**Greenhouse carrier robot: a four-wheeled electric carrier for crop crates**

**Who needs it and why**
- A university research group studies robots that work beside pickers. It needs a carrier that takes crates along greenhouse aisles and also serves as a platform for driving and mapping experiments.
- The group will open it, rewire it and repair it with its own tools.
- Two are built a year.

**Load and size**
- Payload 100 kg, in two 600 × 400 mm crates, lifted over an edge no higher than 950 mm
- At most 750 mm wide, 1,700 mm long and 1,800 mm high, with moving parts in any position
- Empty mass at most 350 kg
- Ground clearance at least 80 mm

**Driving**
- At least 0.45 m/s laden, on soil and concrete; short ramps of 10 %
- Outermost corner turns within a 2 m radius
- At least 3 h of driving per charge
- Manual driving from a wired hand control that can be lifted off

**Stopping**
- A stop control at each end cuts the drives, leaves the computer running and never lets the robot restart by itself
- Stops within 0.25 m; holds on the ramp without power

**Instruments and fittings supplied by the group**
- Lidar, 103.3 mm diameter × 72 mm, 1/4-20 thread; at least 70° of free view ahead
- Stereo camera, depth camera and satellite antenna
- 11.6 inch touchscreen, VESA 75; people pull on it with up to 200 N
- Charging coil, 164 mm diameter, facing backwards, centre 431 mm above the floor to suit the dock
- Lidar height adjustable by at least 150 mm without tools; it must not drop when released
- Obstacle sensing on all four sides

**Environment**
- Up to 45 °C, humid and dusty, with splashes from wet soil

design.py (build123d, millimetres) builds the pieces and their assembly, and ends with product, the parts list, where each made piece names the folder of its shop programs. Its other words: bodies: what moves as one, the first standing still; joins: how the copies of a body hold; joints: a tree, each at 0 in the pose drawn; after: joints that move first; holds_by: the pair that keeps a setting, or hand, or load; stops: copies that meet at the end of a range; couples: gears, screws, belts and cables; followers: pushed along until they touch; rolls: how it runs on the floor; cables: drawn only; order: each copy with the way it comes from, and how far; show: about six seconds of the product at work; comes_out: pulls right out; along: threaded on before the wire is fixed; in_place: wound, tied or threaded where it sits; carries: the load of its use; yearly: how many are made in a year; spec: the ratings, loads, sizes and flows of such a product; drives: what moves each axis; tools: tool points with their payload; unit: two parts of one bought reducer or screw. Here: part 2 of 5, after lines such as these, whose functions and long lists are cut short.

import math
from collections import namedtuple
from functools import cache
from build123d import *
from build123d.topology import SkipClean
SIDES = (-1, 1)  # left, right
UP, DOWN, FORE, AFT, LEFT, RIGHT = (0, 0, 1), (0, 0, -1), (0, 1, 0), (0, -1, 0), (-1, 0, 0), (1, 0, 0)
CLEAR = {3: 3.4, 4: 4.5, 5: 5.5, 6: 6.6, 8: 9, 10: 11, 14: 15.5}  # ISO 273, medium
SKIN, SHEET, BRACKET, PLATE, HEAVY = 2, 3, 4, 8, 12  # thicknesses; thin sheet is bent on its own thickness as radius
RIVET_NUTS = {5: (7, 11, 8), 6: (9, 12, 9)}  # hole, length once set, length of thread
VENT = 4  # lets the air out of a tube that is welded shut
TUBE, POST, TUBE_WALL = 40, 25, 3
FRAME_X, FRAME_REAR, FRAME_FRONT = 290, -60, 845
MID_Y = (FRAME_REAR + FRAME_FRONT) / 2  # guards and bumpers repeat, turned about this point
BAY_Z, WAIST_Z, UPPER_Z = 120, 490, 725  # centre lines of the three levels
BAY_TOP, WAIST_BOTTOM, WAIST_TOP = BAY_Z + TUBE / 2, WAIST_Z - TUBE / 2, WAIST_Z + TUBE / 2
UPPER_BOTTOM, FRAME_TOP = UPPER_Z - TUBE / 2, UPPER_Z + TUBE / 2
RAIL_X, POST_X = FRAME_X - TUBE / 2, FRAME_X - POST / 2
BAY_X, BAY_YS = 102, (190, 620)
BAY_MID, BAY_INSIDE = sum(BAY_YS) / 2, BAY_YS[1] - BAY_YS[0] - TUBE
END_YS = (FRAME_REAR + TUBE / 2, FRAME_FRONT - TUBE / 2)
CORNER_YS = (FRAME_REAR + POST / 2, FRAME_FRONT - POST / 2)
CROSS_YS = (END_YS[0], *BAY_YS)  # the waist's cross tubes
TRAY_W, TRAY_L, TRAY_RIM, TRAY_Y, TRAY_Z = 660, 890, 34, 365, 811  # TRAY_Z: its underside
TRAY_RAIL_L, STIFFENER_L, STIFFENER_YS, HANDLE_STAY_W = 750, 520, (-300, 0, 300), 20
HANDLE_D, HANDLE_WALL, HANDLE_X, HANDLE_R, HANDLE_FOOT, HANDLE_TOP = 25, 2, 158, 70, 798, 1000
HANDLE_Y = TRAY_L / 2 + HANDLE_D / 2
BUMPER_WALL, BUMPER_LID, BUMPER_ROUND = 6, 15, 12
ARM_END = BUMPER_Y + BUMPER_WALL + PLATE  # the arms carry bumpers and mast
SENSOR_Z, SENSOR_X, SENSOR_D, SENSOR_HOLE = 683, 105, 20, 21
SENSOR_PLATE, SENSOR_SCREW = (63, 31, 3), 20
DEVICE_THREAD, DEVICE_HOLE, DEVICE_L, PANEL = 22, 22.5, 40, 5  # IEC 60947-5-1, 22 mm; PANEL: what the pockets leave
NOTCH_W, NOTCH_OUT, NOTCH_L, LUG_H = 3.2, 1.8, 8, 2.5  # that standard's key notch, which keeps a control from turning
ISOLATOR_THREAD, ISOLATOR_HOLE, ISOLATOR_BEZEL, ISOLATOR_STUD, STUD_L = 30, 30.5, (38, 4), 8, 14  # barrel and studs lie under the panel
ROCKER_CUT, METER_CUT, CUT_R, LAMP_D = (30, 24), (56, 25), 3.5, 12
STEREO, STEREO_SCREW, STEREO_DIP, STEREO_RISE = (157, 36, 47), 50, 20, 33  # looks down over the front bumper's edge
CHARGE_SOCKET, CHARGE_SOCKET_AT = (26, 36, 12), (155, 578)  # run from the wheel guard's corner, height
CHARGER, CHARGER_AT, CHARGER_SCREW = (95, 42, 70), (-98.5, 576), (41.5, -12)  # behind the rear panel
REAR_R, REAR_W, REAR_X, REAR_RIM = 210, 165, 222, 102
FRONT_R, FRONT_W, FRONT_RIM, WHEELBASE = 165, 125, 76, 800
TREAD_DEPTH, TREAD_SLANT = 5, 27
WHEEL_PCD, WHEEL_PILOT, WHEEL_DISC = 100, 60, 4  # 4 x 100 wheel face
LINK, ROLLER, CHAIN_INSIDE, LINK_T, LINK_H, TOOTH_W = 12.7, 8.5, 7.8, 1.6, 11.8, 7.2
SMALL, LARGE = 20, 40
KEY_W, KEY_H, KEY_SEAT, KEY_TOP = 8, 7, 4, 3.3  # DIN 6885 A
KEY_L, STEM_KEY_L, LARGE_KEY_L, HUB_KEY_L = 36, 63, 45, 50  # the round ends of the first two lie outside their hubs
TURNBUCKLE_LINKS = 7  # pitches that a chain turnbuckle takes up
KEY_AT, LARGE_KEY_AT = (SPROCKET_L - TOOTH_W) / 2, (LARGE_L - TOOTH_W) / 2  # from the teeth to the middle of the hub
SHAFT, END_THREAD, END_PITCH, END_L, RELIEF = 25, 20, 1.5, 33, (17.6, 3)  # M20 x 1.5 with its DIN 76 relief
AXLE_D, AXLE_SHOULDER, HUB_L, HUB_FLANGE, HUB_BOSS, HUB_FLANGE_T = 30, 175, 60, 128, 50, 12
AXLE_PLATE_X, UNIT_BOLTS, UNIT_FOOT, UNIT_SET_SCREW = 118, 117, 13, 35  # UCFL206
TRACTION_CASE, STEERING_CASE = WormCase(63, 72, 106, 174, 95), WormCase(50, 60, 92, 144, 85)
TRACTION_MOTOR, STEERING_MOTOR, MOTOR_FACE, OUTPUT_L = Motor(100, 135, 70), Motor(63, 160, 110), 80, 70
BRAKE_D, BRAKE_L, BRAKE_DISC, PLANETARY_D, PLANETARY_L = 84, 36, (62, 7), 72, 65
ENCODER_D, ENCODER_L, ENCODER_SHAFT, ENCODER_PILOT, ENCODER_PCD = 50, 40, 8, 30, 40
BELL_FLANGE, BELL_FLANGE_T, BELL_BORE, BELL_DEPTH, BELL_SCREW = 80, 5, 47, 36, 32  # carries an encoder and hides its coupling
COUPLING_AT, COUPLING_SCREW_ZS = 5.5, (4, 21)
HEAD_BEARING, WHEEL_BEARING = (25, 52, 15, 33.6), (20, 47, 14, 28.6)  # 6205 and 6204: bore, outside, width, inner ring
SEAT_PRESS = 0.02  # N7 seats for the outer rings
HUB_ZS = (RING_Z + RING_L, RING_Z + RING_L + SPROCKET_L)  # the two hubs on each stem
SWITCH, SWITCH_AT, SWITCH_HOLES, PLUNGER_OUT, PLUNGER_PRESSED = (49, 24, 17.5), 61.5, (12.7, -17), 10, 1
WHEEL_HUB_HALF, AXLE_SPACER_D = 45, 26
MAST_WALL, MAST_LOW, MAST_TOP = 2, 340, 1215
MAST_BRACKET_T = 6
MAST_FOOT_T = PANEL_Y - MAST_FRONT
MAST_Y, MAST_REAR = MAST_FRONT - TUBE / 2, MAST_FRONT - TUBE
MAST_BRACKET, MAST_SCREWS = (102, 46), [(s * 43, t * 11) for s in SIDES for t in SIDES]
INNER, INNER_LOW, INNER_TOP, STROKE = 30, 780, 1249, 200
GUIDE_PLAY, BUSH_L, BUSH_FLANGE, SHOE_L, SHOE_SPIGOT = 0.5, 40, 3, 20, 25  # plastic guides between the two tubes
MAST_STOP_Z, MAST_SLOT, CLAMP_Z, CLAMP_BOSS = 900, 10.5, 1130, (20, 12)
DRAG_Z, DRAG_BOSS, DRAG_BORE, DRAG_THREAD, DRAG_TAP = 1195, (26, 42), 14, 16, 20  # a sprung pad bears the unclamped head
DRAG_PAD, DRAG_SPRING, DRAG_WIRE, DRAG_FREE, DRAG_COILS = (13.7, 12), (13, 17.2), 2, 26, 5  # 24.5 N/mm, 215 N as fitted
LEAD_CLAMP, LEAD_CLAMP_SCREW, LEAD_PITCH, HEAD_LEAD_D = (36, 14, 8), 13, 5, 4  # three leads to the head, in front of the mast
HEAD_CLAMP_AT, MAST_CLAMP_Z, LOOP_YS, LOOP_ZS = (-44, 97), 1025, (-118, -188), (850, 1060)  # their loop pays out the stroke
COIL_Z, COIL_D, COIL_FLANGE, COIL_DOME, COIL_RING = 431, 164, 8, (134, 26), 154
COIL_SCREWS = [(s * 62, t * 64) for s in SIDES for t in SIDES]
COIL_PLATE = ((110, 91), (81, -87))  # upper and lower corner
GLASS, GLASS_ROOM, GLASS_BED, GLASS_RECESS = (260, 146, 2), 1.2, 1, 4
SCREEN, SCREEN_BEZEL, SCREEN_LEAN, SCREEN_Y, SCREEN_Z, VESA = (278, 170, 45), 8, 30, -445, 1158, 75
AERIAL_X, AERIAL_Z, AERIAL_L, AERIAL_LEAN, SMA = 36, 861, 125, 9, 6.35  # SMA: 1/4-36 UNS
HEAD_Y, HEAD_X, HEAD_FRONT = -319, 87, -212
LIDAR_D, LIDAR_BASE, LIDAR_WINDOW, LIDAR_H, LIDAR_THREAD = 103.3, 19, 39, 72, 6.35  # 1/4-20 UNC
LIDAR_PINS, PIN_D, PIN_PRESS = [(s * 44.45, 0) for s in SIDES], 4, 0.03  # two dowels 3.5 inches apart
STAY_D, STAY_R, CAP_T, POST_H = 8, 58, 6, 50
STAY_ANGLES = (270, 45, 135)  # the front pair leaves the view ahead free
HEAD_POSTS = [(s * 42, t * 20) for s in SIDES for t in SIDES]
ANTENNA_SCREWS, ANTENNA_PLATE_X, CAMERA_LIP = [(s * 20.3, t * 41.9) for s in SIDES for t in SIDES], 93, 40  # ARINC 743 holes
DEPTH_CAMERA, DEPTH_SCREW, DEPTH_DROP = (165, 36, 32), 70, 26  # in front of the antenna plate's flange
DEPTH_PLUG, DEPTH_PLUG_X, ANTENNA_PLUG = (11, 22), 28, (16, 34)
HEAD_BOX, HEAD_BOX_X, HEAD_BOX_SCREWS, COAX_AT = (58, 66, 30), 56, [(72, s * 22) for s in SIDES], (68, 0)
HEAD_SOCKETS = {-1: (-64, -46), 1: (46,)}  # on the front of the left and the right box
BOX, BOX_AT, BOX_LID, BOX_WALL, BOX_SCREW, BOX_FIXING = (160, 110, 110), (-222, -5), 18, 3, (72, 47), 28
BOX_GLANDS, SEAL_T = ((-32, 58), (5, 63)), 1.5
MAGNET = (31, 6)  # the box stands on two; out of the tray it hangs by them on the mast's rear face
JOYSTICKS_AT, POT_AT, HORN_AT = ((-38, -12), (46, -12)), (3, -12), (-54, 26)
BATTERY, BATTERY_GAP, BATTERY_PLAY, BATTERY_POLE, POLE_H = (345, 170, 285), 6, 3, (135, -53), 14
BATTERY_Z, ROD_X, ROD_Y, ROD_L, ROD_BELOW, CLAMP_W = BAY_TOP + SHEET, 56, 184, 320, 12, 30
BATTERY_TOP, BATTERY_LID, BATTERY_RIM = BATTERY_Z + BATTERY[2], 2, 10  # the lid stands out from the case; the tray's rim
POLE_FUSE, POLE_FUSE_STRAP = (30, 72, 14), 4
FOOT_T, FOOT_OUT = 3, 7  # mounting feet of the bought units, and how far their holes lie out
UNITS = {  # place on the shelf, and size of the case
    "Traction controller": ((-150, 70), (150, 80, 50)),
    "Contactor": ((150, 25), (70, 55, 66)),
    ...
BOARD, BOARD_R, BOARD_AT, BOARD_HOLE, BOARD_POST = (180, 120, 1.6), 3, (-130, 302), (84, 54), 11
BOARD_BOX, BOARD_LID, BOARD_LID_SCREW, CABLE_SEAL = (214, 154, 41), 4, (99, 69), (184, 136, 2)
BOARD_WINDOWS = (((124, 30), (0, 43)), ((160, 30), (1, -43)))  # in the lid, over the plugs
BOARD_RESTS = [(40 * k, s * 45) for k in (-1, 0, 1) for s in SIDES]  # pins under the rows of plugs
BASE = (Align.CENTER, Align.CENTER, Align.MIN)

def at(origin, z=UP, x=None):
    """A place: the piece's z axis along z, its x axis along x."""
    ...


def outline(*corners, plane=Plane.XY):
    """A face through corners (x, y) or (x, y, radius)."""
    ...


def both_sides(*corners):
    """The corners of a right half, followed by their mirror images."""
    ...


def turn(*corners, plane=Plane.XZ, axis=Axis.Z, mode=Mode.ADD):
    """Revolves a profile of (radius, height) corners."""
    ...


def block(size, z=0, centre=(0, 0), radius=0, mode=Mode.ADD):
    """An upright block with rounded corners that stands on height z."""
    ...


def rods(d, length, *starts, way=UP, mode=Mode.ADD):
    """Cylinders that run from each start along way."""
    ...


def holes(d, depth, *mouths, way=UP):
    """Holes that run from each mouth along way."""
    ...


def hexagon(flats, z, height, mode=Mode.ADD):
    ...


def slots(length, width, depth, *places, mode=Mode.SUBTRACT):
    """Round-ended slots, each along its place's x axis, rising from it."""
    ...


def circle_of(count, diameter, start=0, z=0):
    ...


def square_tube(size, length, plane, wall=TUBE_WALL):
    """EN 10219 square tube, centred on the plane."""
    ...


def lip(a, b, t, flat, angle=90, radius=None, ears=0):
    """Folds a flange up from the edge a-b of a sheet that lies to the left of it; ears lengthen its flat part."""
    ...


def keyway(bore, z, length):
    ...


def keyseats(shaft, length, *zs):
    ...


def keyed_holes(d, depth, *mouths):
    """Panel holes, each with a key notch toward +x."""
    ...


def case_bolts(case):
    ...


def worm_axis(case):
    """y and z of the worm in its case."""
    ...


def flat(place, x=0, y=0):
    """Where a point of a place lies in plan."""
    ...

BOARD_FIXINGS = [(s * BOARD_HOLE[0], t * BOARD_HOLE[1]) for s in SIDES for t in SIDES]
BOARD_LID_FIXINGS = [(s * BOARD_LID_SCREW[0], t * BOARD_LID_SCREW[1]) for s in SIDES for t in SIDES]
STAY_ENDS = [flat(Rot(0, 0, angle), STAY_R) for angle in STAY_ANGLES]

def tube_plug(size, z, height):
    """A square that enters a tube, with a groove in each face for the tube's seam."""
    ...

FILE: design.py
def make_mast_bush():
    """Printed to the measured tubes. Its flange lies on the mast's end, z = 0, and the drag pad passes its wall and keeps it in."""
    bore = INNER + GUIDE_PLAY
    with BuildPart() as part:
        tube_plug(TUBE - 2 * MAST_WALL - 0.3, -BUSH_L, BUSH_L)
        block((TUBE, TUBE, BUSH_FLANGE), radius=3)
        block((bore, bore, BUSH_L + BUSH_FLANGE), -BUSH_L, radius=3, mode=Mode.SUBTRACT)
        holes(DRAG_BORE + 0.2, TUBE / 2, (0, 0, DRAG_Z - MAST_TOP), way=FORE)
    return part.part


def make_mast_shoe():
    """Printed to the measured tubes. Glued into the inner mast's lower end, z = 0, it slides in the mast."""
    with BuildPart() as part:
        tube_plug(TUBE - 2 * MAST_WALL - GUIDE_PLAY, -SHOE_L, SHOE_L)
        chamfer(part.edges().group_by(Axis.Z)[0], 0.8)
        tube_plug(INNER - 2 * TUBE_WALL - 0.2, 0, SHOE_SPIGOT)
        holes(12, SHOE_L + SHOE_SPIGOT, (0, 0, -SHOE_L))  # drain
    return part.part


def make_drag_boss():
    with BuildPart() as part:
        rods(*DRAG_BOSS, (0, 0))
        chamfer(part.edges().group_by(Axis.Z)[-1], 1)
        holes(DRAG_BORE, DRAG_BOSS[1], (0, 0))
        holes(DRAG_THREAD, DRAG_TAP, (0, 0, DRAG_BOSS[1]), way=DOWN)
    return part.part


def make_drag_pad():
    """Rubs with its chamfered face, z = 0."""
    with BuildPart() as part:
        rods(*DRAG_PAD, (0, 0))
        chamfer(part.edges().group_by(Axis.Z)[0], 0.8)
    return part.part


def make_drag_spring():
    return ring(DRAG_SPRING[0], DRAG_SPRING[0] - 2 * DRAG_WIRE, DRAG_SPRING[1])


def make_lead_clamp():
    """A bridge that squeezes three leads; they are laid in from the side, with their plugs on."""
    with BuildPart() as part:
        block(LEAD_CLAMP, radius=3)
        block((3 * LEAD_PITCH, LEAD_CLAMP[1], HEAD_LEAD_D - 0.4), mode=Mode.SUBTRACT)
        holes(CLEAR[4], LEAD_CLAMP[2], *((s * LEAD_CLAMP_SCREW, 0) for s in SIDES))
    return part.part


def make_clamp_boss():
    with BuildPart() as part:
        rods(*CLAMP_BOSS, (0, 0))
        chamfer(part.edges().group_by(Axis.Z)[-1], 1)
        holes(8, CLAMP_BOSS[1], (0, 0))
    return part.part


def mast_lug(thickness):
    with BuildPart() as part:
        block((*MAST_BRACKET, thickness), radius=7)
        holes(CLEAR[6], thickness, *MAST_SCREWS)
    return part.part


def make_mast_bracket():
    return mast_lug(MAST_BRACKET_T)


def make_mast_foot():
    return mast_lug(MAST_FOOT_T)


def make_coil_plate():
    with BuildPart() as part:
        extrude(outline(*both_sides(*((*c, 6) for c in COIL_PLATE))), BRACKET)
        holes(CLEAR[5], BRACKET, *COIL_SCREWS)
        holes(14, BRACKET, *MAST_SCREWS)  # the foot's screws go in through these
    return part.part


def make_screen_arm():
    """Mitred to the screen's lean; origin at the middle of the mitre."""
    length = MAST_REAR - SCREEN_Y
    with BuildPart() as part:
        square_tube(TUBE, 2 * length, Plane.XZ, MAST_WALL)
        split(bisect_by=Plane(at((0, 0, 0), SCREEN_NORMAL)), keep=Keep.BOTTOM)
        holes(VENT, MAST_WALL, (0, length / 2, -TUBE / 2))
    return part.part


SCREEN_NORMAL = (0, -math.cos(math.radians(SCREEN_LEAN)), math.sin(math.radians(SCREEN_LEAN)))
VESA_HOLES = [(s * VESA / 2, t * VESA / 2) for s in SIDES for t in SIDES]  # VESA MIS-D 75


def make_screen_plate():
    with BuildPart() as part:
        block((170, 120, BRACKET), radius=12)
        holes(CLEAR[4], BRACKET, *VESA_HOLES)
    return part.part


def make_aerial_tab():
    """Drawn upside down; its lip hangs at the rear."""
    half = AERIAL_X - TUBE / 2
    with BuildPart() as part:
        block((2 * half - 8, 26, SHEET), centre=(0, 1))
        lip((half - 4, 14), (4 - half, 14), SHEET, 16)
        holes(CLEAR[6], SHEET, (0, 0))
    return part.part


def make_lidar_plate():
    """Origin under the lidar."""
    with BuildPart() as part:
        extrude(outline(*both_sides((HEAD_X, -STAY_R - 8, 10), (HEAD_X, HEAD_FRONT - HEAD_Y, 10))), BRACKET)
        holes(CLEAR[6], BRACKET, (0, 0))
        holes(CLEAR[4], BRACKET, *STAY_ENDS, *((s * x, y) for s in SIDES for x, y in HEAD_BOX_SCREWS))
        holes(4, BRACKET, *((HEAD_CLAMP_AT[0] + s * LEAD_CLAMP_SCREW, HEAD_CLAMP_AT[1]) for s in SIDES))
        holes(PIN_D - PIN_PRESS, BRACKET, *LIDAR_PINS)
        holes(20, BRACKET, COAX_AT)  # over the receiver's sockets
    return part.part


def make_lidar_cap():
    with BuildPart() as part:
        with BuildSketch():
            Circle(LIDAR_D / 2 + 1)
            for angle in STAY_ANGLES:
                SlotCenterPoint(flat(Rot(0, 0, angle), STAY_R / 2), flat(Rot(0, 0, angle), STAY_R), 16)
        extrude(amount=CAP_T)
        holes(CLEAR[4], CAP_T, *STAY_ENDS)
        holes(4, CAP_T, *HEAD_POSTS)
    return part.part


STAY_TAP, STAY_DRILL = 10, 14


def make_lidar_stay():
    half = [(STAY_D / 2, LIDAR_H / 2 - 0.3), (STAY_D / 2 - 0.3, LIDAR_H / 2), (2, LIDAR_H / 2), (2, LIDAR_H / 2 - STAY_TAP),
            (1.65, LIDAR_H / 2 - STAY_TAP), (1.65, LIDAR_H / 2 - STAY_DRILL), (0, LIDAR_H / 2 - STAY_DRILL - 1)]
    with BuildPart() as part:
        turn(*half, *((r, -z) for r, z in reversed(half)))
    return part.part


def make_antenna_plate():
    """Drawn upside down, origin under the antenna; the flange carries the depth camera."""
    edge = HEAD_FRONT - HEAD_Y - 2 * SHEET
    with BuildPart() as part:
        extrude(outline((ANTENNA_PLATE_X, edge), (-ANTENNA_PLATE_X, edge), (-ANTENNA_PLATE_X, edge - 35, 40), (-50, -66, 50), (50, -66, 50), (ANTENNA_PLATE_X, edge - 35, 40)), SHEET)
        lip((ANTENNA_PLATE_X, edge), (-ANTENNA_PLATE_X, edge), SHEET, CAMERA_LIP)
        fillet(part.edges().filter_by(Axis.Y).group_by(Axis.Z)[-1], 8)
        holes(CLEAR[4], SHEET, *HEAD_POSTS)
        holes(CLEAR[4], SHEET, *ANTENNA_SCREWS)
        holes(18, SHEET, (0, 0))
        holes(CLEAR[4], SHEET, *((s * DEPTH_SCREW, edge + SHEET, DEPTH_DROP) for s in SIDES), way=FORE)
        holes(DEPTH_PLUG[0] + 5, SHEET, (-DEPTH_PLUG_X, edge + SHEET, DEPTH_DROP), way=FORE)
    return part.part


# ======================================================================== bought: fasteners
@cache
def make_button_screw(d, length):
    """ISO 7380."""
    head, high, key = {3: (5.7, 1.65, 2), 4: (7.6, 2.2, 2.5), 5: (9.5, 2.75, 3), 6: (10.5, 3.3, 4)}[d]
    with BuildPart() as part:
        with BuildSketch(Plane.XZ):
            with BuildLine():
                Polyline((0.65 * key, high), (0, high), (0, -length), (0.4 * d, -length), (d / 2, 0.1 * d - length), (d / 2, 0), (head / 2, 0), (head / 2, 0.15 * high))
                RadiusArc((head / 2, 0.15 * high), (0.65 * key, high), -0.6 * head)
            make_face()
        revolve(axis=Axis.Z)
        hexagon(key, 0.4 * high, high, Mode.SUBTRACT)
    return part.part


@cache
def make_cap_screw(d, length):
    """ISO 4762; 6.35 is the lidar's 1/4-20."""
    head, key = {4: (7, 3), 5: (8.5, 4), 6: (10, 5), LIDAR_THREAD: (9.5, 4.8), 8: (13, 6)}[d]
    with BuildPart() as part:
        turn((0, -length), (0.4 * d, -length), (d / 2, 0.1 * d - length), (d / 2, 0), (head / 2, 0), (head / 2, 0.9 * d), (head / 2 - 0.1 * d, d), (0, d))
        hexagon(key, 0.45 * d, d, Mode.SUBTRACT)
    return part.part


@cache
def make_hex_bolt(d, length):
    """ISO 4017."""
    flats, high = {8: (13, 5.3), 10: (16, 6.4), 14: (21, 8.8)}[d]
    with BuildPart() as part:
        hexagon(flats, 0, high)
        rods(d, length, (0, 0), way=DOWN)
    return part.part


@cache
def make_set_screw(d, length):
    """ISO 4026."""
    with BuildPart() as part:
        turn((0, 0), (d / 2, 0), (d / 2, 0.6 - length), (d / 2 - 0.6, -length), (0, -length))
        hexagon(d / 2, -0.6 * d, d, Mode.SUBTRACT)
    return part.part


@cache
def make_nut(d, nylon=True):
    """ISO 10511, or ISO 4032 without the insert."""
    flats, high, collar = {3: (5.5, 2.4, 1.6), 4: (7, 3.2, 1.8), 5: (8, 4.7, 1.5), 6: (10, 5.2, 1.8), 8: (13, 6.8, 1.2), 14: (21, 12.8, 4.2), 20: (30, 18, 6)}[d]
    with BuildPart() as part:
        hexagon(flats, 0, high)
        if nylon:
            turn((0, high), (0.47 * flats, high), (0.4 * flats, high + collar), (0, high + collar))
        holes(d, high + collar, (0, 0))
    return part.part


def make_wing_nut():
    """DIN 315, M6."""
    with BuildPart() as part:
        for s in SIDES:
            extrude(outline((s * 4, 2.8), (s * 5.5, 2.8), (s * 15, 10.5, 2), (s * 15, 15.6, 3), (s * 9, 15.6, 2), (s * 4, 7.8), plane=Plane.XZ), 1.2, both=True)
        turn((3, 0), (6, 0), (4.8, 7.8), (3, 7.8))
    return part.part


def make_magnet():
    return ring(MAGNET[0], 4, MAGNET[1])


def ring(outside, bore, length):
    with BuildPart() as part:
        rods(outside, length, (0, 0))
        holes(bore, length, (0, 0))
    return part.part


WASHERS = {4: (9, 4.3, 0.8), 6: (12, 6.4, 1.6), 8: (16, 8.4, 1.6), 20: (37, 21, 3)}  # ISO 7089


def make_washer(d):
    return ring(*WASHERS[d])


@cache
def make_rivet_nut(d):
    """Flush with z = 0. Its thin head and the bulge that grips behind the wall are left off"""
    hole, length, threaded = RIVET_NUTS[d]
    with BuildPart() as part:
        turn((hole / 2, 0), (hole / 2, 1 - length), (hole / 2 - 0.5, -length), (d / 2, -length), (d / 2, threaded - length), (d / 2 + 0.3, threaded - length), (d / 2 + 0.3, 0))
    return part.part


def make_thin_nut(d, flats, height):
    with BuildPart() as part:
        hexagon(flats, 0, height)
        holes(d, height, (0, 0))
    return part.part


def make_dowel():
    """ISO 2338."""
    with BuildPart() as part:
        rods(PIN_D, 2 * BRACKET, (0, 0))
        chamfer(part.edges().filter_by(GeomType.CIRCLE), 0.4)
    return part.part


def make_switch_spacer():
    return ring(9, CLEAR[4], HUB_ZS[0] - WAIST_BOTTOM)


def make_battery_rod():
    with BuildPart() as part:
        rods(6, ROD_L, (0, 0), way=DOWN)
    return part.part


def make_hex_spacer(d, length, stud):
    """Male below, female above."""
    with BuildPart() as part:
        hexagon(d + 3, 0, length)
        rods(d, stud, (0, 0), way=DOWN)
        holes(d, min(2.5 * d, length - 2), (0, 0, length), way=DOWN)
    return part.part


@cache
def make_key(length):
    with BuildPart() as part:
        slots(length, KEY_W, KEY_H, Location(), mode=Mode.ADD)
    return part.part


def make_handle_plug():
    bore = HANDLE_D / 2 - HANDLE_WALL
    with BuildPart() as part:
        turn((0, 14), (bore - 1, 14), (bore - 1, 0), (HANDLE_D / 2, 0), (HANDLE_D / 2, -9, 8.5), (0, -9))
        for z in (3, 7, 11):
            turn((bore - 1, z), (bore + 0.3, z), (bore + 0.3, z + 1), (bore - 1, z + 2))
    return part.part


def make_grommet(hole, sheet):
    r = hole / 2
    with BuildPart() as part:
        turn((r - 3, -3), (r + 1.5, -3), (r + 1.5, 0), (r, 0), (r, sheet), (r + 4, sheet), (r + 4, sheet + 3, 1.5), (r - 3, sheet + 3, 1.5))
    return part.part


def make_gland():
    """M16 x 1.5."""
    with BuildPart() as part:
        hexagon(19, 0, 3.5)
        turn((4.1, -8), (8, -8), (8, 0), (7.6, 0), (7.6, 5.5), (10.6, 5.5), (10.6, 19), (7.6, 25), (4.1, 25))
        holes(8.2, 4, (0, 0))
    return part.part


def make_star_knob():
    """Origin at its tip."""
    with BuildPart() as part:
        turn((0, 0), (3.2, 0), (4, 0.8), (4, 20), (9, 20), (9, 30), (20, 33), (20, 43, 3), (0, 43))
        holes(12, 14, *circle_of(6, 46, z=30))
    return part.part


# ======================================================================== bought: wheels and drives
def tyre(radius, width, rim, pitches):
    """A turf tyre about z: five rows of slanted blocks, the middle three siped, on a hollow carcass."""
    w, bead, belly, row, step = width / 2, 0.4 * width, 0.55 * radius + 0.45 * rim - 8, 0.172 * width, 360 / pitches
    floor, long, wide, root = radius - TREAD_DEPTH, 0.97 * row, 0.66 * math.radians(step) * radius, -TREAD_DEPTH - 3
    with BuildSketch(Plane.XZ) as carcass:
        with BuildLine():
            base = [(floor, 0.2 * w), (floor - 0.02 * width, 0.53 * w), (floor - 0.12 * width, 0.9 * w)]
            crown = Polyline((floor, 0), *base)
            wall = ThreePointArc(base[-1], (belly, w), (rim, bead))
            lining = Polyline((rim, bead), (rim, bead - 8), (belly, w - 8), (floor - 0.12 * width - 9, 0.82 * w), (floor - 0.02 * width - 9, 0.5 * w), (floor - 8, 0))
            mirror([crown, wall, lining], Plane.XZ)
        make_face()
    with BuildPart() as siped:
        block((long, wide, -root), root)
        block((0.6 * long, 2.5, 3), -3, mode=Mode.SUBTRACT)
    with BuildPart() as shoulder:
        extrude(outline((-long / 2, root - 2), (-long / 2, 0), (0.3 * long, 0), (0.66 * long, -6), (0.5 * long, root - 4), plane=Plane.XZ), wide / 2, both=True)
    studs = []
    for k in range(-2, 3):
        drop, lean = ((0.3, 0), (0.3 + 0.011 * width, 0.11), (0.3 + 0.054 * width, 0.4))[abs(k)]
        lean = math.copysign(lean, k)
        place = at((radius - drop, 0, k * row), (1, 0, lean), (-lean, 0, 1)) * Rot(0, 0, TREAD_SLANT + 180 * (k < 0))
        studs += [Rot(0, 0, (n - 0.4 * k + 0.5) * step) * place * (shoulder if abs(k) == 2 else siped).part for n in range(pitches)]
    with SkipClean():
        return revolve(carcass.sketch, Axis.Z).fuse(*studs)


def make_rear_tyre():
    return tyre(REAR_R, REAR_W, REAR_RIM, 46)


def make_front_tyre():
    return tyre(FRONT_R, FRONT_W, FRONT_RIM, 32)


def rim_barrel(rim, width):
    bead = 0.4 * width
    half = [(rim - 12, 0.35 * bead), (rim, 0.6 * bead), (rim, bead + 0.5), (rim + 9, bead + 6), (rim + 9, bead + 9), (rim - 3, bead + 2),
            (rim - 3, 0.6 * bead + 1), (rim - 15, 0.35 * bead + 1)]
    turn(*half, *((r, -z) for r, z in reversed(half)))


def make_rear_rim():
    with BuildPart() as part:
        rim_barrel(REAR_RIM, REAR_W)
        rods(2 * REAR_RIM - 28, WHEEL_DISC, (0, 0, -WHEEL_DISC / 2))
        holes(WHEEL_PILOT, WHEEL_DISC, (0, 0, -WHEEL_DISC / 2))
        holes(CLEAR[10], WHEEL_DISC, *circle_of(4, WHEEL_PCD, 45, -WHEEL_DISC / 2))
    return part.part


def make_front_rim():
    seat, shoulder = (WHEEL_BEARING[1] - SEAT_PRESS) / 2, WHEEL_HUB_HALF - WHEEL_BEARING[2]
    half = [(FRONT_RIM - 14, 2), (seat + 4, 6), (seat + 4, WHEEL_HUB_HALF), (seat + 0.5, WHEEL_HUB_HALF), (seat, WHEEL_HUB_HALF - 0.5), (seat, shoulder), (seat - 3, shoulder)]
    with BuildPart() as part:
        rim_barrel(FRONT_RIM, FRONT_W)
        turn(*half, *((r, -z) for r, z in reversed(half)))
    return part.part


def make_inner_ring(size):
    return ring(size[3], size[0], size[2])


def make_outer_ring(size):
    return ring(size[1], size[3] + 0.1, size[2])


def make_bearing_unit():
    """UCFL206 housing."""
    with BuildPart() as part:
        with BuildSketch():
            with BuildLine() as rim:
                CenterArc((0, 0), 40, 0, 360)
                for s in SIDES:
                    CenterArc((s * UNIT_BOLTS / 2, 0), 15.5, 0, 360)
            make_hull(rim.edges())
        extrude(amount=UNIT_FOOT)
        turn((0, UNIT_FOOT), (39, UNIT_FOOT), (37, 30, 3), (0, 30))
        turn((0, 0), (22.1, 0), (22.1, 12), (26.1, 12), (26.1, 24), (22.1, 24), (22.1, 30), (0, 30), mode=Mode.SUBTRACT)
        holes(16, UNIT_FOOT, *((s * UNIT_BOLTS / 2, 0) for s in SIDES))
    return part.part


def make_bearing_insert():
    with BuildPart() as part:
        turn((AXLE_D / 2, 2), (22, 2), (22, 12.1), (26, 12.1), (26, 23.9), (22, 23.9), (22, 40), (AXLE_D / 2, 40))
        holes(6, 25, (0, 0, UNIT_SET_SCREW), way=LEFT)
    return part.part


def pitch_radius(teeth):
    return LINK / 2 / math.sin(math.pi / teeth)


@cache
def make_sprocket(teeth, bore, hub, length):
    """Teeth at z = 0, hub toward +z, keyway and set screw toward +x."""
    r, seat = pitch_radius(teeth), ROLLER / 2 + 0.2
    with BuildPart() as part:
        with BuildSketch():
            Circle(r + 2.7)
            with PolarLocations(r, teeth):
                Circle(seat, mode=Mode.SUBTRACT)
                Polygon((-1.8, -0.9 * seat), (4, -seat - 2), (4, seat + 2), (-1.8, 0.9 * seat), align=None, mode=Mode.SUBTRACT)
        extrude(amount=TOOTH_W / 2, both=True)
        rods(hub, length - TOOTH_W / 2, (0, 0))
        holes(bore, length, (0, 0, -TOOTH_W / 2))
        keyway(bore, -TOOTH_W / 2, length)
        holes(6, hub / 2, (0, 0, KEY_AT + 3), way=RIGHT)
    return part.part


def chain_pins(first, second, span, links, phase=0):
    """The pins of a chain round a sprocket at the origin, which has a gap at the angle phase, and one at (span, 0)."""
    r1, r2 = pitch_radius(first), pitch_radius(second)
    lean = math.degrees(math.asin((r1 - r2) / span))
    on = lambda x, r, angle: Vector(x, 0) + Vector(r, 0).rotate(Axis.Z, angle)
    wrap1, wrap2 = (180 + 2 * lean) * first / 360, (180 - 2 * lean) * second / 360
    free = (links - wrap1 - wrap2) / 2
    runs = [(wrap1, lambda f: on(0, r1, 90 - lean + f * (180 + 2 * lean))),
            (free, lambda f: on(0, r1, lean - 90) * (1 - f) + on(span, r2, lean - 90) * f),
            (wrap2, lambda f: on(span, r2, lean - 90 + f * (180 - 2 * lean))),
            (free, lambda f: on(span, r2, 90 - lean) * (1 - f) + on(0, r1, 90 - lean) * f)]
    pins, along = [], (phase - 90 + lean) * first / 360 % 1
    for length, point in runs:
        while along < length and len(pins) < links:
            pins.append(point(along / length))
            along += 1
        along -= length
    return pins


def gap_angle(pins, span):
    """Where the second sprocket has a gap."""
    far = max(pins, key=lambda p: p.X)
    return math.degrees(math.atan2(far.Y, far.X - span))


def turnbuckle_at(pins, side):
    """The inner link at which a turnbuckle begins, so that it lies in the middle of the straight run on that side."""
    middle = Vector(max(p.X for p in pins) / 2 + min(p.X for p in pins) / 2, side * pitch_radius(SMALL))
    return min(range(0, len(pins) - TURNBUCKLE_LINKS, 2), key=lambda k: ((pins[k] + pins[k + TURNBUCKLE_LINKS]) / 2 - middle).length)


def make_chain(pins, turnbuckle_sides=()):
    starts = [turnbuckle_at(pins, side) for side in turnbuckle_sides]
    left_out = {start + k for start in starts for k in range(TURNBUCKLE_LINKS)}
    between = lambda a, b: Pos((a + b) / 2) * Rot(0, 0, math.degrees(math.atan2((b - a).Y, (b - a).X)))
    links = [between(a, b) for a, b in zip(pins, pins[1:] + pins[:1])]
    inner, outer = ([links[k] for k in range(odd, len(links), 2) if k not in left_out] for odd in (0, 1))
    inside, reach = CHAIN_INSIDE / 2, TURNBUCKLE_LINKS * LINK / 2
    with BuildPart() as turnbuckle:  # two eye studs, left and right hand, a hexagon body and two lock nuts
        rods(6, 2 * reach, (0, 0, -reach))
        for z, length in ((-26, 5), (-20, 40), (21, 5)):
            hexagon(10, z, length)
        rods(LINK_H, 2 * (inside + LINK_T), *((-inside - LINK_T, 0, s * reach) for s in SIDES), way=RIGHT)
    with BuildPart() as part:
        rods(ROLLER, CHAIN_INSIDE, *((p.X, p.Y, -inside) for k, p in enumerate(pins) if k not in left_out))
        slots(LINK + LINK_H, LINK_H, LINK_T, *(p * Pos(0, 0, z) for p in inner for z in (inside, -inside - LINK_T)), mode=Mode.ADD)
        slots(LINK + LINK_H - 1, LINK_H - 1, LINK_T, *(p * Pos(0, 0, z) for p in outer for z in (inside + LINK_T, -inside - 2 * LINK_T)), mode=Mode.ADD)
        for start in starts:
            add(between(pins[start], pins[start + TURNBUCKLE_LINKS]) * Rot(0, 90, 0) * turnbuckle.part)
    return part.part


def make_worm_case(case, flange):
    """Output along z, mounting face at z = 0, motor toward +x."""
    (y, z), half = worm_axis(case), case.half
    with BuildPart() as part:
        block((2 * half, case.height, case.width - 12), 6 - case.width, (0, half - case.height / 2), 8)
        for k in range(-2, 3):
            block((2 * half - 30, 4, 6), z - 3 + 13 * k, (0, half - 2), mode=Mode.SUBTRACT)  # cooling ribs
        rods(case.bolt_circle + 17, case.width, (0, 0), way=DOWN)
        rods(62, MOTOR_FACE - half, (half, y, z), way=RIGHT)
        rods(flange, 8, (MOTOR_FACE, y, z), way=LEFT)
        holes(SHAFT + 0.1, case.width - 6, (0, 0), way=DOWN)
        holes(2 * case.centres - 20, 24, (0, 0, z - 12))
        holes(26, 64, (-32, y, z), way=RIGHT)
        holes(14.1, MOTOR_FACE + half, (-half, y, z), way=RIGHT)
        holes(8, 16, *case_bolts(case), way=DOWN)
        holes(5, 13, *((-half, y, z + s * BELL_SCREW) for s in SIDES), way=RIGHT)
    return part.part


def make_worm_wheel(case, key_z):
    """The output shaft with its wheel, teeth not drawn."""
    z, r, back = worm_axis(case)[1], case.centres - 12, 6.1 - case.width
    with BuildPart() as part:
        turn((0, back), (SHAFT / 2, back), (SHAFT / 2, z - 11.9), (r, z - 11.9), (r, z + 11.9), (SHAFT / 2, z + 11.9),
             (SHAFT / 2, OUTPUT_L - 1), (SHAFT / 2 - 1, OUTPUT_L), (0, OUTPUT_L))
        keyseats(SHAFT, KEY_L, key_z)
    return part.part


def worm_corners(case):
    """Profile of a worm, from its free end, which drives the encoder, on toward the motor's flange at z = 0."""
    worm, end = -MOTOR_FACE, -MOTOR_FACE - case.half
    return [(0, end - 16), (ENCODER_SHAFT / 2, end - 16), (ENCODER_SHAFT / 2, end), (7, end), (7, worm - 31.9), (11, worm - 31.9), (11, worm + 31.9), (7, worm + 31.9)]


def lead_outlet(motor):
    rods(20, 12, (0, motor.d / 2 - 4, motor.lead), way=FORE)

def make_traction_motor():
    """Case of a DC motor along z, from its flange, with the lead outlet toward +y."""
    r, length = TRACTION_MOTOR.d / 2, TRACTION_MOTOR.length
    with BuildPart() as part:
        turn((7.05, 0), (r, 0), (r, 14), (r - 1.5, 14), (r - 1.5, length - 32), (r, length - 32), (r, length, 5), (7.05, length),
             (7.05, length - 12), (r - 14, length - 12), (r - 14, 14), (7.05, 14))
        lead_outlet(TRACTION_MOTOR)
    return part.part


def make_traction_rotor():
    """Worm and armature on one shaft, which ends in the brake."""
    r, length = TRACTION_MOTOR.d / 2 - 15, TRACTION_MOTOR.length
    with BuildPart() as part:
        turn(*worm_corners(TRACTION_CASE), (7, 20), (r, 20), (r, length - 42), (14, length - 42), (14, length - 18), (7, length - 18),
             (7, length + BRAKE_DISC[1] + 3), (0, length + BRAKE_DISC[1] + 3))
    return part.part


def make_brake():
    """Magnet, springs and armature plate in one sealed body on the motor's end; they grip the disc while the coil is dead."""
    r, room = BRAKE_D / 2, BRAKE_DISC[0] / 2 + 2
    with BuildPart() as part:
        turn((room, 0), (r, 0), (r, BRAKE_L, 3), (0, BRAKE_L), (0, BRAKE_DISC[1] + 5), (8, BRAKE_DISC[1] + 5), (8, BRAKE_DISC[1] + 0.4), (room, BRAKE_DISC[1] + 0.4))
        rods(12, 8, (0, r - 2, BRAKE_L / 2), way=FORE)
    return part.part


def make_brake_disc():
    return ring(BRAKE_DISC[0], 14, BRAKE_DISC[1])


def make_steering_motor():
    """The planetary stages' case and, behind it, the motor's; along z from the flange, with the lead outlet toward +y."""
    gear, r, length = PLANETARY_D / 2, STEERING_MOTOR.d / 2, STEERING_MOTOR.length
    with BuildPart() as part:
        turn((7.05, 0), (gear, 0), (gear, PLANETARY_L, 2), (r, PLANETARY_L), (r, length, 5), (0, length), (0, length - 4), (4.05, length - 4), (4.05, length - 12),
             (r - 9, length - 12), (r - 9, PLANETARY_L + 8), (4.05, PLANETARY_L + 8), (4.05, PLANETARY_L - 4), (gear - 8, PLANETARY_L - 4), (gear - 8, 8), (7.05, 8))
        lead_outlet(STEERING_MOTOR)
    return part.part


def make_steering_worm():
    """The worm with the planet carriers that drive it, teeth not drawn."""
    r = PLANETARY_D / 2 - 10
    with BuildPart() as part:
        turn(*worm_corners(STEERING_CASE), (7, 10), (r, 10), (r, PLANETARY_L - 6), (5, PLANETARY_L - 6), (5, PLANETARY_L - 20), (0, PLANETARY_L - 20))
    return part.part


def make_steering_rotor():
    """The armature; the end of its shaft is the first sun wheel."""
    r, length, sun = STEERING_MOTOR.d / 2 - 10, STEERING_MOTOR.length, PLANETARY_L - 18
    with BuildPart() as part:
        turn((0, sun), (4, sun), (4, PLANETARY_L + 8.1), (r, PLANETARY_L + 8.1), (r, length - 32), (9, length - 32), (9, length - 16), (4, length - 16),
             (4, length - 4.1), (0, length - 4.1))
    return part.part


def make_encoder():
    """Face at z = 0, body toward +z."""
    with BuildPart() as part:
        turn((0, -SHEET), (ENCODER_PILOT / 2, -SHEET), (ENCODER_PILOT / 2, 0), (ENCODER_D / 2, 0), (ENCODER_D / 2, ENCODER_L, 3), (0, ENCODER_L))
        holes(ENCODER_SHAFT + 0.1, 25, (0, 0, -SHEET))
        holes(30.2, 2.2, (0, 0, 13.9))
        holes(3, 8, *circle_of(3, ENCODER_PCD, 90))
    return part.part


def make_encoder_shaft():
    with BuildPart() as part:
        rods(ENCODER_SHAFT, 40, (0, 0, -19))
        rods(30, 2, (0, 0, 14))
    return part.part


def make_coupling():
    with BuildPart() as part:
        turn((ENCODER_SHAFT / 2, 0), (10, 0), (10, 8), (8.5, 8), (8.5, 17), (10, 17), (10, 25), (ENCODER_SHAFT / 2, 25))
        holes(4, 10, *((0, 0, z) for z in COUPLING_SCREW_ZS), way=FORE)
    return part.part


def make_limit_switch():
    """Plunger toward +y from the face y = 0."""
    with BuildPart() as part:
        block(SWITCH, 0, (0, -SWITCH[1] / 2), 2)
        holes(7.1, 12, (0, 0, SWITCH[2] / 2), way=AFT)
        holes(9.1, 6, (0, -2, SWITCH[2] / 2), way=AFT)
        holes(4.3, SWITCH[2], *((s * SWITCH_HOLES[0], SWITCH_HOLES[1]) for s in SIDES))
    return part.part


def make_plunger():
    with BuildPart() as part:
        turn((0, -4), (4.5, -4), (4.5, -2), (3.5, -2), (3.5, PLUNGER_OUT, 2.5), (0, PLUNGER_OUT))
    return part.part


# ======================================================================== bought: electrics
def make_battery():
    w, d, h = BATTERY
    poles = [(s * BATTERY_POLE[0], BATTERY_POLE[1], h) for s in SIDES]
    with BuildPart() as part:
        block((w - 2 * BATTERY_LID, d - 2 * BATTERY_LID, h - 25), radius=6)
        fillet(part.edges().group_by(Axis.Z)[0], 4)
        for s in SIDES:
            block((40, 100, 30), h - 55, (s * w / 2, 0), 6, Mode.SUBTRACT)  # grips
        block((w, d, 25), h - 25, radius=8)
        rods(18, POLE_H, *poles)
        holes(8, POLE_H, *poles)
        rods(20, 2, *((56 * (k - 2.5), 35, h) for k in range(6)))  # vent caps
    return part.part


def make_pole_fuse():
    """Screwed on a pole's top, z = 0, in an insulating holder; the cable leaves toward +y."""
    w, length, h = POLE_FUSE
    with BuildPart() as part:
        block(POLE_FUSE, 0, (0, (length - w) / 2), 4)
        block((w, length - w, POLE_H - 4), 4 - POLE_H, (0, length / 2), 4)
        holes(8.4, h, (0, 0))
        holes(15, h, (0, 0, POLE_FUSE_STRAP))
    return part.part


def make_pole_boot():
    """Pushed over a pole; the cable leaves toward +y."""
    with BuildPart() as part:
        turn((8.8, 0), (11.5, 0), (11.5, POLE_H + 2, 2), (0, POLE_H + 2), (0, POLE_H), (8.8, POLE_H))
        block((10, 12, POLE_H - 2), 0, (0, 6), mode=Mode.SUBTRACT)
    return part.part


# Sockets and studs on top of each unit: place, and the diameter of its body
SOCKET_H = 8
TERMINALS = {
    "Traction controller": {"plus": (55, -22, 14), "minus": (55, 22, 14), "motor": (22, 0, 18), "command": (-55, 22, 9)},
    **dict.fromkeys(("Contactor", "Second contactor"), {"in": (20, -10, 20), "out": (-20, -10, 20), "coil": (-8, 19, 9), "mirror": (8, 19, 9)}),
    "Safety relay": {"rear stop": (-21, -34, 9), "reset": (-7, -34, 9), "front stop": (7, -34, 9), "supply": (21, -34, 9),
                     "board": (-21, 34, 9), "coil": (21, 18, 9), "mirror": (21, 34, 9), "second mirror": (7, 34, 9)},
    "Precharge resistor": {"in": (16, 0, 8), "out": (-16, 0, 8)},
    "Steering fuse": {"in": (18, 0, 10), "out": (-18, 0, 10)},
    "Fuse box": {"plus": (36, -20, 12), "minus": (36, 14, 22), "board": (-40, -20, 10), "meter": (-20, -20, 8), "charger": (-3, -20, 11), "relay": (14, -20, 8),
                 "converter": (-40, 20, 10), "rocker": (-20, 20, 8), "service": (-3, 20, 8), "socket": (14, 20, 8)},
    "Converter": {"in": (28, 20, 10), "computer": (-28, 24, 10), "router": (0, 24, 8), "screen": (-28, -24, 10), "head": (0, -24, 10)},
    "Encoder card": {"traction": (-22, -14, 9), "steering": (22, 14, 9), "usb": (-22, 14, 9)},
    "Computer": {name: (-84 + 24 * k, -56, 11) for k, name in enumerate(("board", "lidar", "receiver", "screen", "stereo", "router", "card", "supply"))},
    "Router": {"lan": (-28, -24, 11), "supply": (0, -24, 8), "left": (-28, 24, 7), "right": (28, 24, 7)},
    "Steering driver": {"plus": (22, -32, 10), "minus": (0, -32, 10), "command": (-22, -32, 11), "motor": (-22, 32, 13), "left": (0, 32, 8), "right": (22, 32, 8)},
}


def make_unit(name, fins=0):
    """A cased electric unit on two feet."""
    w, d, h = UNITS[name][1]
    with BuildPart() as part:
        block((w, d, h), radius=3)
        block((w + 4 * FOOT_OUT, min(d - 8, 40), FOOT_T), radius=3)
        holes(CLEAR[4], FOOT_T, *((s * (w / 2 + FOOT_OUT), 0) for s in SIDES))
        for k in range(fins):
            block((w, 6, 3), 8 + 6 * k, (0, d / 2), mode=Mode.SUBTRACT)
            block((w, 6, 3), 8 + 6 * k, (0, -d / 2), mode=Mode.SUBTRACT)
        for x, y, size in TERMINALS[name].values():
            rods(size, SOCKET_H, (x, y, h))
    return part.part


def make_board_box():
    """Stands on two feet; four bosses carry the board."""
    w, d, h = BOARD_BOX
    with BuildPart() as part:
        block(BOARD_BOX, radius=6)
        block((w - 2 * BOX_WALL, d - 2 * BOX_WALL, h), BOX_WALL, radius=3, mode=Mode.SUBTRACT)
        block((40, d + 4 * FOOT_OUT, FOOT_T), radius=3)
        holes(CLEAR[4], FOOT_T, *((0, s * (d / 2 + FOOT_OUT)) for s in SIDES))
        for corner in BOARD_LID_FIXINGS:
            block((12, 12, h), 0, corner, 3)
        holes(4, 12, *((x, y, h) for x, y in BOARD_LID_FIXINGS), way=DOWN)
        rods(7, BOARD_POST, *BOARD_FIXINGS)
        rods(4, BOARD_POST, *BOARD_RESTS)
        holes(3, 7, *((x, y, BOARD_POST) for x, y in BOARD_FIXINGS), way=DOWN)
    return part.part


def make_board_lid():
    """Its moulded-in gasket is left off"""
    with BuildPart() as part:
        block((*BOARD_BOX[:2], BOARD_LID), radius=6)
        holes(CLEAR[4], BOARD_LID, *BOARD_LID_FIXINGS)
        for size, place in BOARD_WINDOWS:
            block((*size, BOARD_LID), 0, place, 4, Mode.SUBTRACT)
    return part.part


def make_charger():
    """Back at z = 0."""
    with BuildPart() as part:
        block(CHARGER, radius=3)
        holes(5, 12, *((s * CHARGER_SCREW[0], CHARGER_SCREW[1]) for s in SIDES))
    return part.part


def key_lug(hole):
    """Under a bezel; lies in the panel's notch."""
    slots(NOTCH_L, NOTCH_W - 0.2, LUG_H, Pos(hole / 2 + NOTCH_OUT - 0.2 - NOTCH_L / 2, 0, -LUG_H), mode=Mode.ADD)


def device_barrel():
    turn((0, -DEVICE_L), (9.5, -DEVICE_L), (9.5, -16), (DEVICE_THREAD / 2, -16), (DEVICE_THREAD / 2, 0), (0, 0))
    key_lug(DEVICE_HOLE)


def make_device_nut(d=DEVICE_THREAD):
    with BuildPart() as part:
        turn((d / 2, 0), (0.64 * d, 0), (0.64 * d, 5), (d / 2, 5))
        holes(3, 5, *circle_of(6, 1.32 * d))
    return part.part


def make_push_button():
    with BuildPart() as part:
        device_barrel()
        turn((0, 0), (14, 0), (14, 2), (12, 4), (10, 4), (10, 3), (9.5, 3), (9.5, 5), (0, 5))
    return part.part


def make_stop_collar():
    with BuildPart() as part:
        device_barrel()
        turn((0, 0), (15, 0), (15, 9), (13, 12), (0, 12))
    return part.part


def make_stop_mushroom():
    with BuildPart() as part:
        turn((0, 12), (13, 12), (14, 27), (21, 29), (21, 37, 4), (8, 40), (0, 40))
    return part.part


def make_knob():
    with BuildPart() as part:
        device_barrel()
        turn((0, 0), (14.5, 0), (14.5, 6), (12, 8), (11, 17, 2), (0, 17))
        block((5, 24, 20), radius=2)
    return part.part


def make_joystick():
    with BuildPart() as part:
        device_barrel()
        turn((0, 0), (15, 0), (15, 8), (11, 12), (12, 15), (8, 19), (9, 22), (6, 26), (8, 44), (8, 51, 5), (0, 51))
    return part.part


def make_red_button():
    with BuildPart() as part:
        device_barrel()
        turn((0, 0), (13.5, 0), (13.5, 6), (7, 10), (7, 28), (10, 30), (10, 42, 5), (0, 42))
    return part.part


def make_isolator():
    """Comes from above: its bezel lies on z = 0, its lug in the panel's notch, and a ring nut holds it from below."""
    r, (bezel, high) = ISOLATOR_THREAD / 2, ISOLATOR_BEZEL
    with BuildPart() as part:
        turn((0, -DEVICE_L), (r - 1.5, -DEVICE_L), (r - 1.5, -16), (r, -16), (r, 0), (bezel / 2, 0), (bezel / 2, high, 1), (5.05, high),
             (5.05, -10), (7.05, -10), (7.05, -14), (0, -14))
        key_lug(ISOLATOR_HOLE)
        rods(8, STUD_L, *((s * ISOLATOR_STUD, 0, -DEVICE_L) for s in SIDES), way=DOWN)
    return part.part


def make_isolator_knob():
    """Turns a quarter on its own spindle; the contacts are not drawn."""
    low = ISOLATOR_BEZEL[1] + 0.3
    with BuildPart() as part:
        turn((0, -13.9), (7, -13.9), (7, -10.1), (5, -10.1), (5, low), (17.5, low), (17.5, 11, 3), (0, 11))
        block((30, 7, 8), 11, radius=3)
    return part.part


def snap_in_body(cut, depth):
    """The part behind the bezel, with a catch at each end."""
    w, h = cut[0] - 0.2, cut[1] - 0.2
    block((w, h, depth), -depth, radius=CUT_R)
    for s in SIDES:
        extrude(outline((s * w / 2, -PANEL), (s * (w / 2 + 0.6), -PANEL), (s * w / 2, -PANEL - 4), plane=Plane.XZ), 4, both=True)
        block((2, 12, depth - 1), -depth, (s * (w / 2 - 2), 0), mode=Mode.SUBTRACT)


def snap_in_barrel(hole, panel, depth):
    """The same for a round hole."""
    r = hole / 2 - 0.1
    turn((0, -depth), (r - 1, -depth), (r, 3 - depth), (r, 0), (0, 0))
    for s in SIDES:
        extrude(outline((s * (r - 0.5), -panel), (s * (r + 0.45), -panel), (s * (r - 0.5), -panel - 6), plane=Plane.XZ), 1.5, both=True)
        block((1.2, hole, depth - 1), -depth, (s * (r - 1.8), 0), mode=Mode.SUBTRACT)


def make_rocker():
    with BuildPart() as part:
        snap_in_body(ROCKER_CUT, 24)
        block((ROCKER_CUT[0] + 7, ROCKER_CUT[1] + 7, 5), radius=2)
        for s in SIDES:
            extrude(outline((-11, 5), (11, 5), (11, 14), (0, 9), (-11, 8), plane=Plane.YZ.offset(s * 7.5)), 6.5, both=True)
    return part.part


def make_meter():
    with BuildPart() as part:
        snap_in_body(METER_CUT, 24)
        block((METER_CUT[0] + 6, METER_CUT[1] + 6, 2.5), radius=2)
        block((METER_CUT[0] - 10, METER_CUT[1] - 10, 1), 1.5, mode=Mode.SUBTRACT)
    return part.part


def make_lamp():
    with BuildPart() as part:
        snap_in_barrel(LAMP_D, BUMPER_LID, 24)
        turn((0, 0), (10, 0), (10, 4, 3), (0, 4))
    return part.part


DISPLAY = (60, 56, 12)


def make_display():
    with BuildPart() as part:
        block(DISPLAY, radius=3)
        block((DISPLAY[0] - 12, DISPLAY[1] - 16, 1), DISPLAY[2] - 1, mode=Mode.SUBTRACT)
    return part.part


SENSOR_L = 24


def make_sensor():
    with BuildPart() as part:
        snap_in_barrel(SENSOR_D, SENSOR_PLATE[2], SENSOR_L)
        turn((0, 0), (11.5, 0), (11, 1.5), (8, 1.5), (7.5, 1), (0, 1))
    return part.part


def make_stereo_camera():
    """Back at z = 0."""
    with BuildPart() as part:
        block(STEREO, radius=4)
        holes(22, 3, *((s * 60, 0, STEREO[2]) for s in SIDES), way=DOWN)
        holes(4, 11, *((s * STEREO_SCREW, 0) for s in SIDES))
    return part.part


def make_box_base():
    w, d, h = BOX[0], BOX[1], BOX[2] - BOX_LID
    corners = [(s * BOX_SCREW[0], t * BOX_SCREW[1]) for s in SIDES for t in SIDES]
    with BuildPart() as part:
        block((w, d, h), radius=6)
        block((w - 2 * BOX_WALL, d - 2 * BOX_WALL, h), BOX_WALL, radius=3, mode=Mode.SUBTRACT)
        for corner in corners:
            block((12, 12, h), 0, corner, 3)
        holes(4, 14, *((x, y, h) for x, y in corners), way=DOWN)
        holes(CLEAR[4], BOX_WALL, *((s * BOX_FIXING, 0) for s in SIDES))
        holes(16.3, BOX_WALL, *((x, -d / 2, z) for x, z in BOX_GLANDS), way=FORE)
    return part.part


def make_box_lid():
    w, d = BOX[0] + 4, BOX[1] + 4
    corners = [(s * BOX_SCREW[0], t * BOX_SCREW[1]) for s in SIDES for t in SIDES]
    with BuildPart() as part:
        block((w, d, BOX_LID), radius=8)
        fillet(part.edges().group_by(Axis.Z)[-1], 2)
        block((w - 10, d - 10, BOX_LID - BOX_WALL), radius=3, mode=Mode.SUBTRACT)
        for corner in corners:
            block((12, 12, BOX_LID - 1), 0, corner, 3)
        holes(CLEAR[4], BOX_LID, *corners)
        holes(8, 6, *((x, y, BOX_LID) for x, y in corners), way=DOWN)
        keyed_holes(DEVICE_HOLE, BOX_LID, *JOYSTICKS_AT, POT_AT, HORN_AT)
    return part.part


def make_coil():
    """Receiver coil of the wireless charger; its lead leaves toward -y."""
    with BuildPart() as part:
        rods(COIL_D, COIL_FLANGE, (0, 0))
        for x, y in COIL_SCREWS:
            ear = Vector(x, y).normalized()
            across = Vector(-ear.Y, ear.X) * 21
            extrude(outline(tuple(ear * 74 - across)[:2], (*tuple(ear * 101)[:2], 7), tuple(ear * 74 + across)[:2]), COIL_FLANGE)
        turn((0, 0), (COIL_DOME[0] / 2 + 2, 0), (COIL_DOME[0] / 2, COIL_DOME[1], 4), (0, COIL_DOME[1]))
        block((52, 18, 1), COIL_DOME[1] - 0.6, (0, 42), 2, Mode.SUBTRACT)  # seat of the rating plate
        rods(12, 26, (0, -COIL_DOME[0] / 2 + 2, 12), way=AFT)
        holes(CLEAR[5], COIL_FLANGE, *COIL_SCREWS)
        holes(3, 7, *circle_of(8, COIL_RING, 22.5, COIL_FLANGE), way=DOWN)
    return part.part


def make_screen_case():
    with BuildPart() as part:
        block((SCREEN[0] - 4, SCREEN[1] - 4, SCREEN[2] - SCREEN_BEZEL), radius=6)
        holes(4, 10, *VESA_HOLES)
    return part.part


def make_screen_bezel():
    with BuildPart() as part:
        block((*SCREEN[:2], SCREEN_BEZEL), radius=6)
        chamfer(part.edges().group_by(Axis.Z)[-1], 1.5)
        block((GLASS[0] + 2 * GLASS_ROOM, GLASS[1] + 2 * GLASS_ROOM, GLASS_RECESS), SCREEN_BEZEL - GLASS_RECESS, radius=3, mode=Mode.SUBTRACT)
    return part.part


def make_screen_glass():
    with BuildPart() as part:
        block(GLASS, radius=3)
    return part.part


def make_screen_gasket():
    with BuildPart() as part:
        block((*GLASS[:2], GLASS_BED), radius=3)
        block((GLASS[0] - 10, GLASS[1] - 10, GLASS_BED), radius=2, mode=Mode.SUBTRACT)
    return part.part


def make_screen_plug():
    with BuildPart() as part:
        turn((0, 0), (7, 0), (7, 8), (11, 8), (11, 30, 5), (0, 30))
    return part.part


def make_aerial():
    """A rod on a knuckle, leaning toward +x; its bulkhead socket points down."""
    with BuildPart() as part:
        rods(SMA, 16, (0, 0), way=DOWN)
        turn((0, 0), (5, 0), (5, 22, 3), (0, 22))
        lean = at((0, 0, 17), tuple(Vector(UP).rotate(Axis.Y, AERIAL_LEAN)))
        with Locations(lean):
            Cone(4, 2.8, AERIAL_L - 17, align=BASE)
    return part.part


def make_lidar_base():
    with BuildPart() as part:
        turn((0, 0), (LIDAR_D / 2 - 2, 0), (LIDAR_D / 2, 2), (LIDAR_D / 2, LIDAR_BASE), (0, LIDAR_BASE))
        holes(LIDAR_THREAD, 10, (0, 0))
        holes(PIN_D + 0.1, 5.6, *LIDAR_PINS)
    return part.part


def make_lidar_window():
    with BuildPart() as part:
        rods(LIDAR_D - 1, LIDAR_WINDOW, (0, 0))
    return part.part


def make_lidar_top():
    high = LIDAR_H - LIDAR_BASE - LIDAR_WINDOW
    with BuildPart() as part:
        turn((0, 0), (LIDAR_D / 2, 0), (LIDAR_D / 2, high, 2), (0, high))
    return part.part


def make_antenna():
    """ARINC 743 outline, 76 x 119."""
    with BuildPart() as part:
        slots(119, 76, 6, Rot(0, 0, 90), mode=Mode.ADD)
        fillet(part.edges().group_by(Axis.Z)[-1], 2)
        turn((0, 6), (35, 6), (31, 22, 12), (0, 26))
        rods(*ANTENNA_PLUG, (0, 0), way=DOWN)  # TNC socket with its angled plug
        holes(CLEAR[4], 6, *ANTENNA_SCREWS)
    return part.part


def make_depth_camera():
    """Back at z = 0."""
    with BuildPart() as part:
        block(DEPTH_CAMERA, radius=10)
        holes(12, 2, *((x, 0, DEPTH_CAMERA[2]) for x in (-48, -12, 14, 48)), way=DOWN)
        holes(4, 9, *((s * DEPTH_SCREW, 0) for s in SIDES))
        rods(*DEPTH_PLUG, (-DEPTH_PLUG_X, 0), way=DOWN)
    return part.part


def head_box_screws(side):
    return [(side * (x - HEAD_BOX_X), y) for x, y in HEAD_BOX_SCREWS]


def make_head_box(side):
    """Hangs under the lidar plate by its top face, z = 0, with its sockets toward the front."""
    with BuildPart() as part:
        block(HEAD_BOX, -HEAD_BOX[2], radius=4)
        holes(4, 10, *head_box_screws(side), way=DOWN)
        rods(14, SOCKET_H, *((x - side * HEAD_BOX_X, HEAD_BOX[1] / 2, -HEAD_BOX[2] / 2) for x in HEAD_SOCKETS[side]), way=FORE)
    return part.part


CLIP = (50, 14, 14)


def make_lead_holder():
    with BuildPart() as part:
        block((28, 14, 13), radius=2)
        holes(6, 28, (-14, 0, 7), way=RIGHT)
    return part.part


def make_service_plug():
    with BuildPart() as part:
        block((64, 9, 8), radius=2)
        block((22, 11, 10), 0, (-14, 0), 2)
    return part.part


def make_charge_socket():
    with BuildPart() as part:
        block(CHARGE_SOCKET, radius=3)
        fillet(part.edges().group_by(Axis.Z)[-1], 1.5)
        holes(7, 8, *((0, s * 7, CHARGE_SOCKET[2]) for s in SIDES), way=DOWN)
    return part.part


def make_cable_clip():
    with BuildPart() as part:
        block(CLIP, radius=2)
        block((CLIP[0] - 24, CLIP[1], 7), 3, mode=Mode.SUBTRACT)
    return part.part


# ======================================================================== where the copies stand
TURNED = Pos(0, 2 * MID_Y) * Rot(0, 0, 180)  # takes a rear piece to the front, or a right one to the left
FLIP = Rot(180, 0, 0)


def facing(s):
    """Turns a right-hand piece about z to serve on side s."""
    return Rot(0, 0, 90 - 90 * s)


def spread(places, points, z=0, turned=Location()):
    """The points of each place, at height z."""
    return [p * Pos(*point[:2], z) * turned for p in places for point in points]


def both_ends(places):
    return [*places, *(TURNED * p for p in places)]


ORIGIN = [(0, 0)]
SIDE_RAILS = [Pos(s * RAIL_X, MID_Y, z) * facing(s) for z in (WAIST_Z, UPPER_Z) for s in SIDES]
CROSS_TUBES = [Pos(0, y, WAIST_Z) for y in CROSS_YS] + both_ends([Pos(0, END_YS[0], UPPER_Z)])
BAY_CROSSES = [Pos(0, y, BAY_Z) for y in BAY_YS]
BAY_RAILS = [Pos(s * BAY_X, BAY_MID, BAY_Z) for s in SIDES]
BAY_UPRIGHTS = [Pos(s * BAY_X, y, (BAY_TOP + WAIST_BOTTOM) / 2) * facing(s) for y in BAY_YS for s in SIDES]
SIDE_UPRIGHTS = [Pos(s * RAIL_X, y, (WAIST_TOP + UPPER_BOTTOM) / 2) * facing(s) for y in BAY_YS for s in SIDES]
CORNER_UPRIGHTS = [Pos(s * POST_X, y, (WAIST_TOP + UPPER_BOTTOM) / 2) * facing(s) for y in CORNER_YS for s in SIDES]
ARMS = [Pos(0, (FRAME_REAR + ARM_END) / 2, WAIST_Z), *both_ends([Pos(0, (FRAME_REAR + ARM_END) / 2, UPPER_Z)])]
ARM_PLATES = both_ends([at((0, ARM_END, UPPER_Z), AFT)])
TRAY_POSTS = [Pos(s * POST_X, TRAY_Y + t * (TRAY_RAIL_L + POST) / 2, (FRAME_TOP + TRAY_Z) / 2) * facing(s) for t in SIDES for s in SIDES]
TRAY_PROPS = [Pos(s * POST_X, TRAY_Y + 60, (FRAME_TOP + TRAY_Z - POST) / 2) * facing(s) for s in SIDES]
TRAY_RAILS = [Pos(s * POST_X, TRAY_Y, TRAY_Z - POST / 2) for s in SIDES]
AXLE_PLATES = [at((s * (AXLE_PLATE_X - PLATE / 2) - PLATE / 2, 0, REAR_R), RIGHT) for s in SIDES]

TRAY = Pos(0, TRAY_Y, TRAY_Z)
STIFFENERS = [TRAY * Pos(0, y, -POST / 2) for y in STIFFENER_YS]
HANDLES = [Pos(0, TRAY_Y + s * HANDLE_Y, HANDLE_FOOT) for s in SIDES]
HANDLE_STAYS = [TRAY * Pos(s * HANDLE_X, t * HANDLE_Y, -HEAVY) * facing(t) for t in SIDES for s in SIDES]
HANDLE_PLUGS = spread(HANDLES, [(s * HANDLE_X, 0) for s in SIDES])
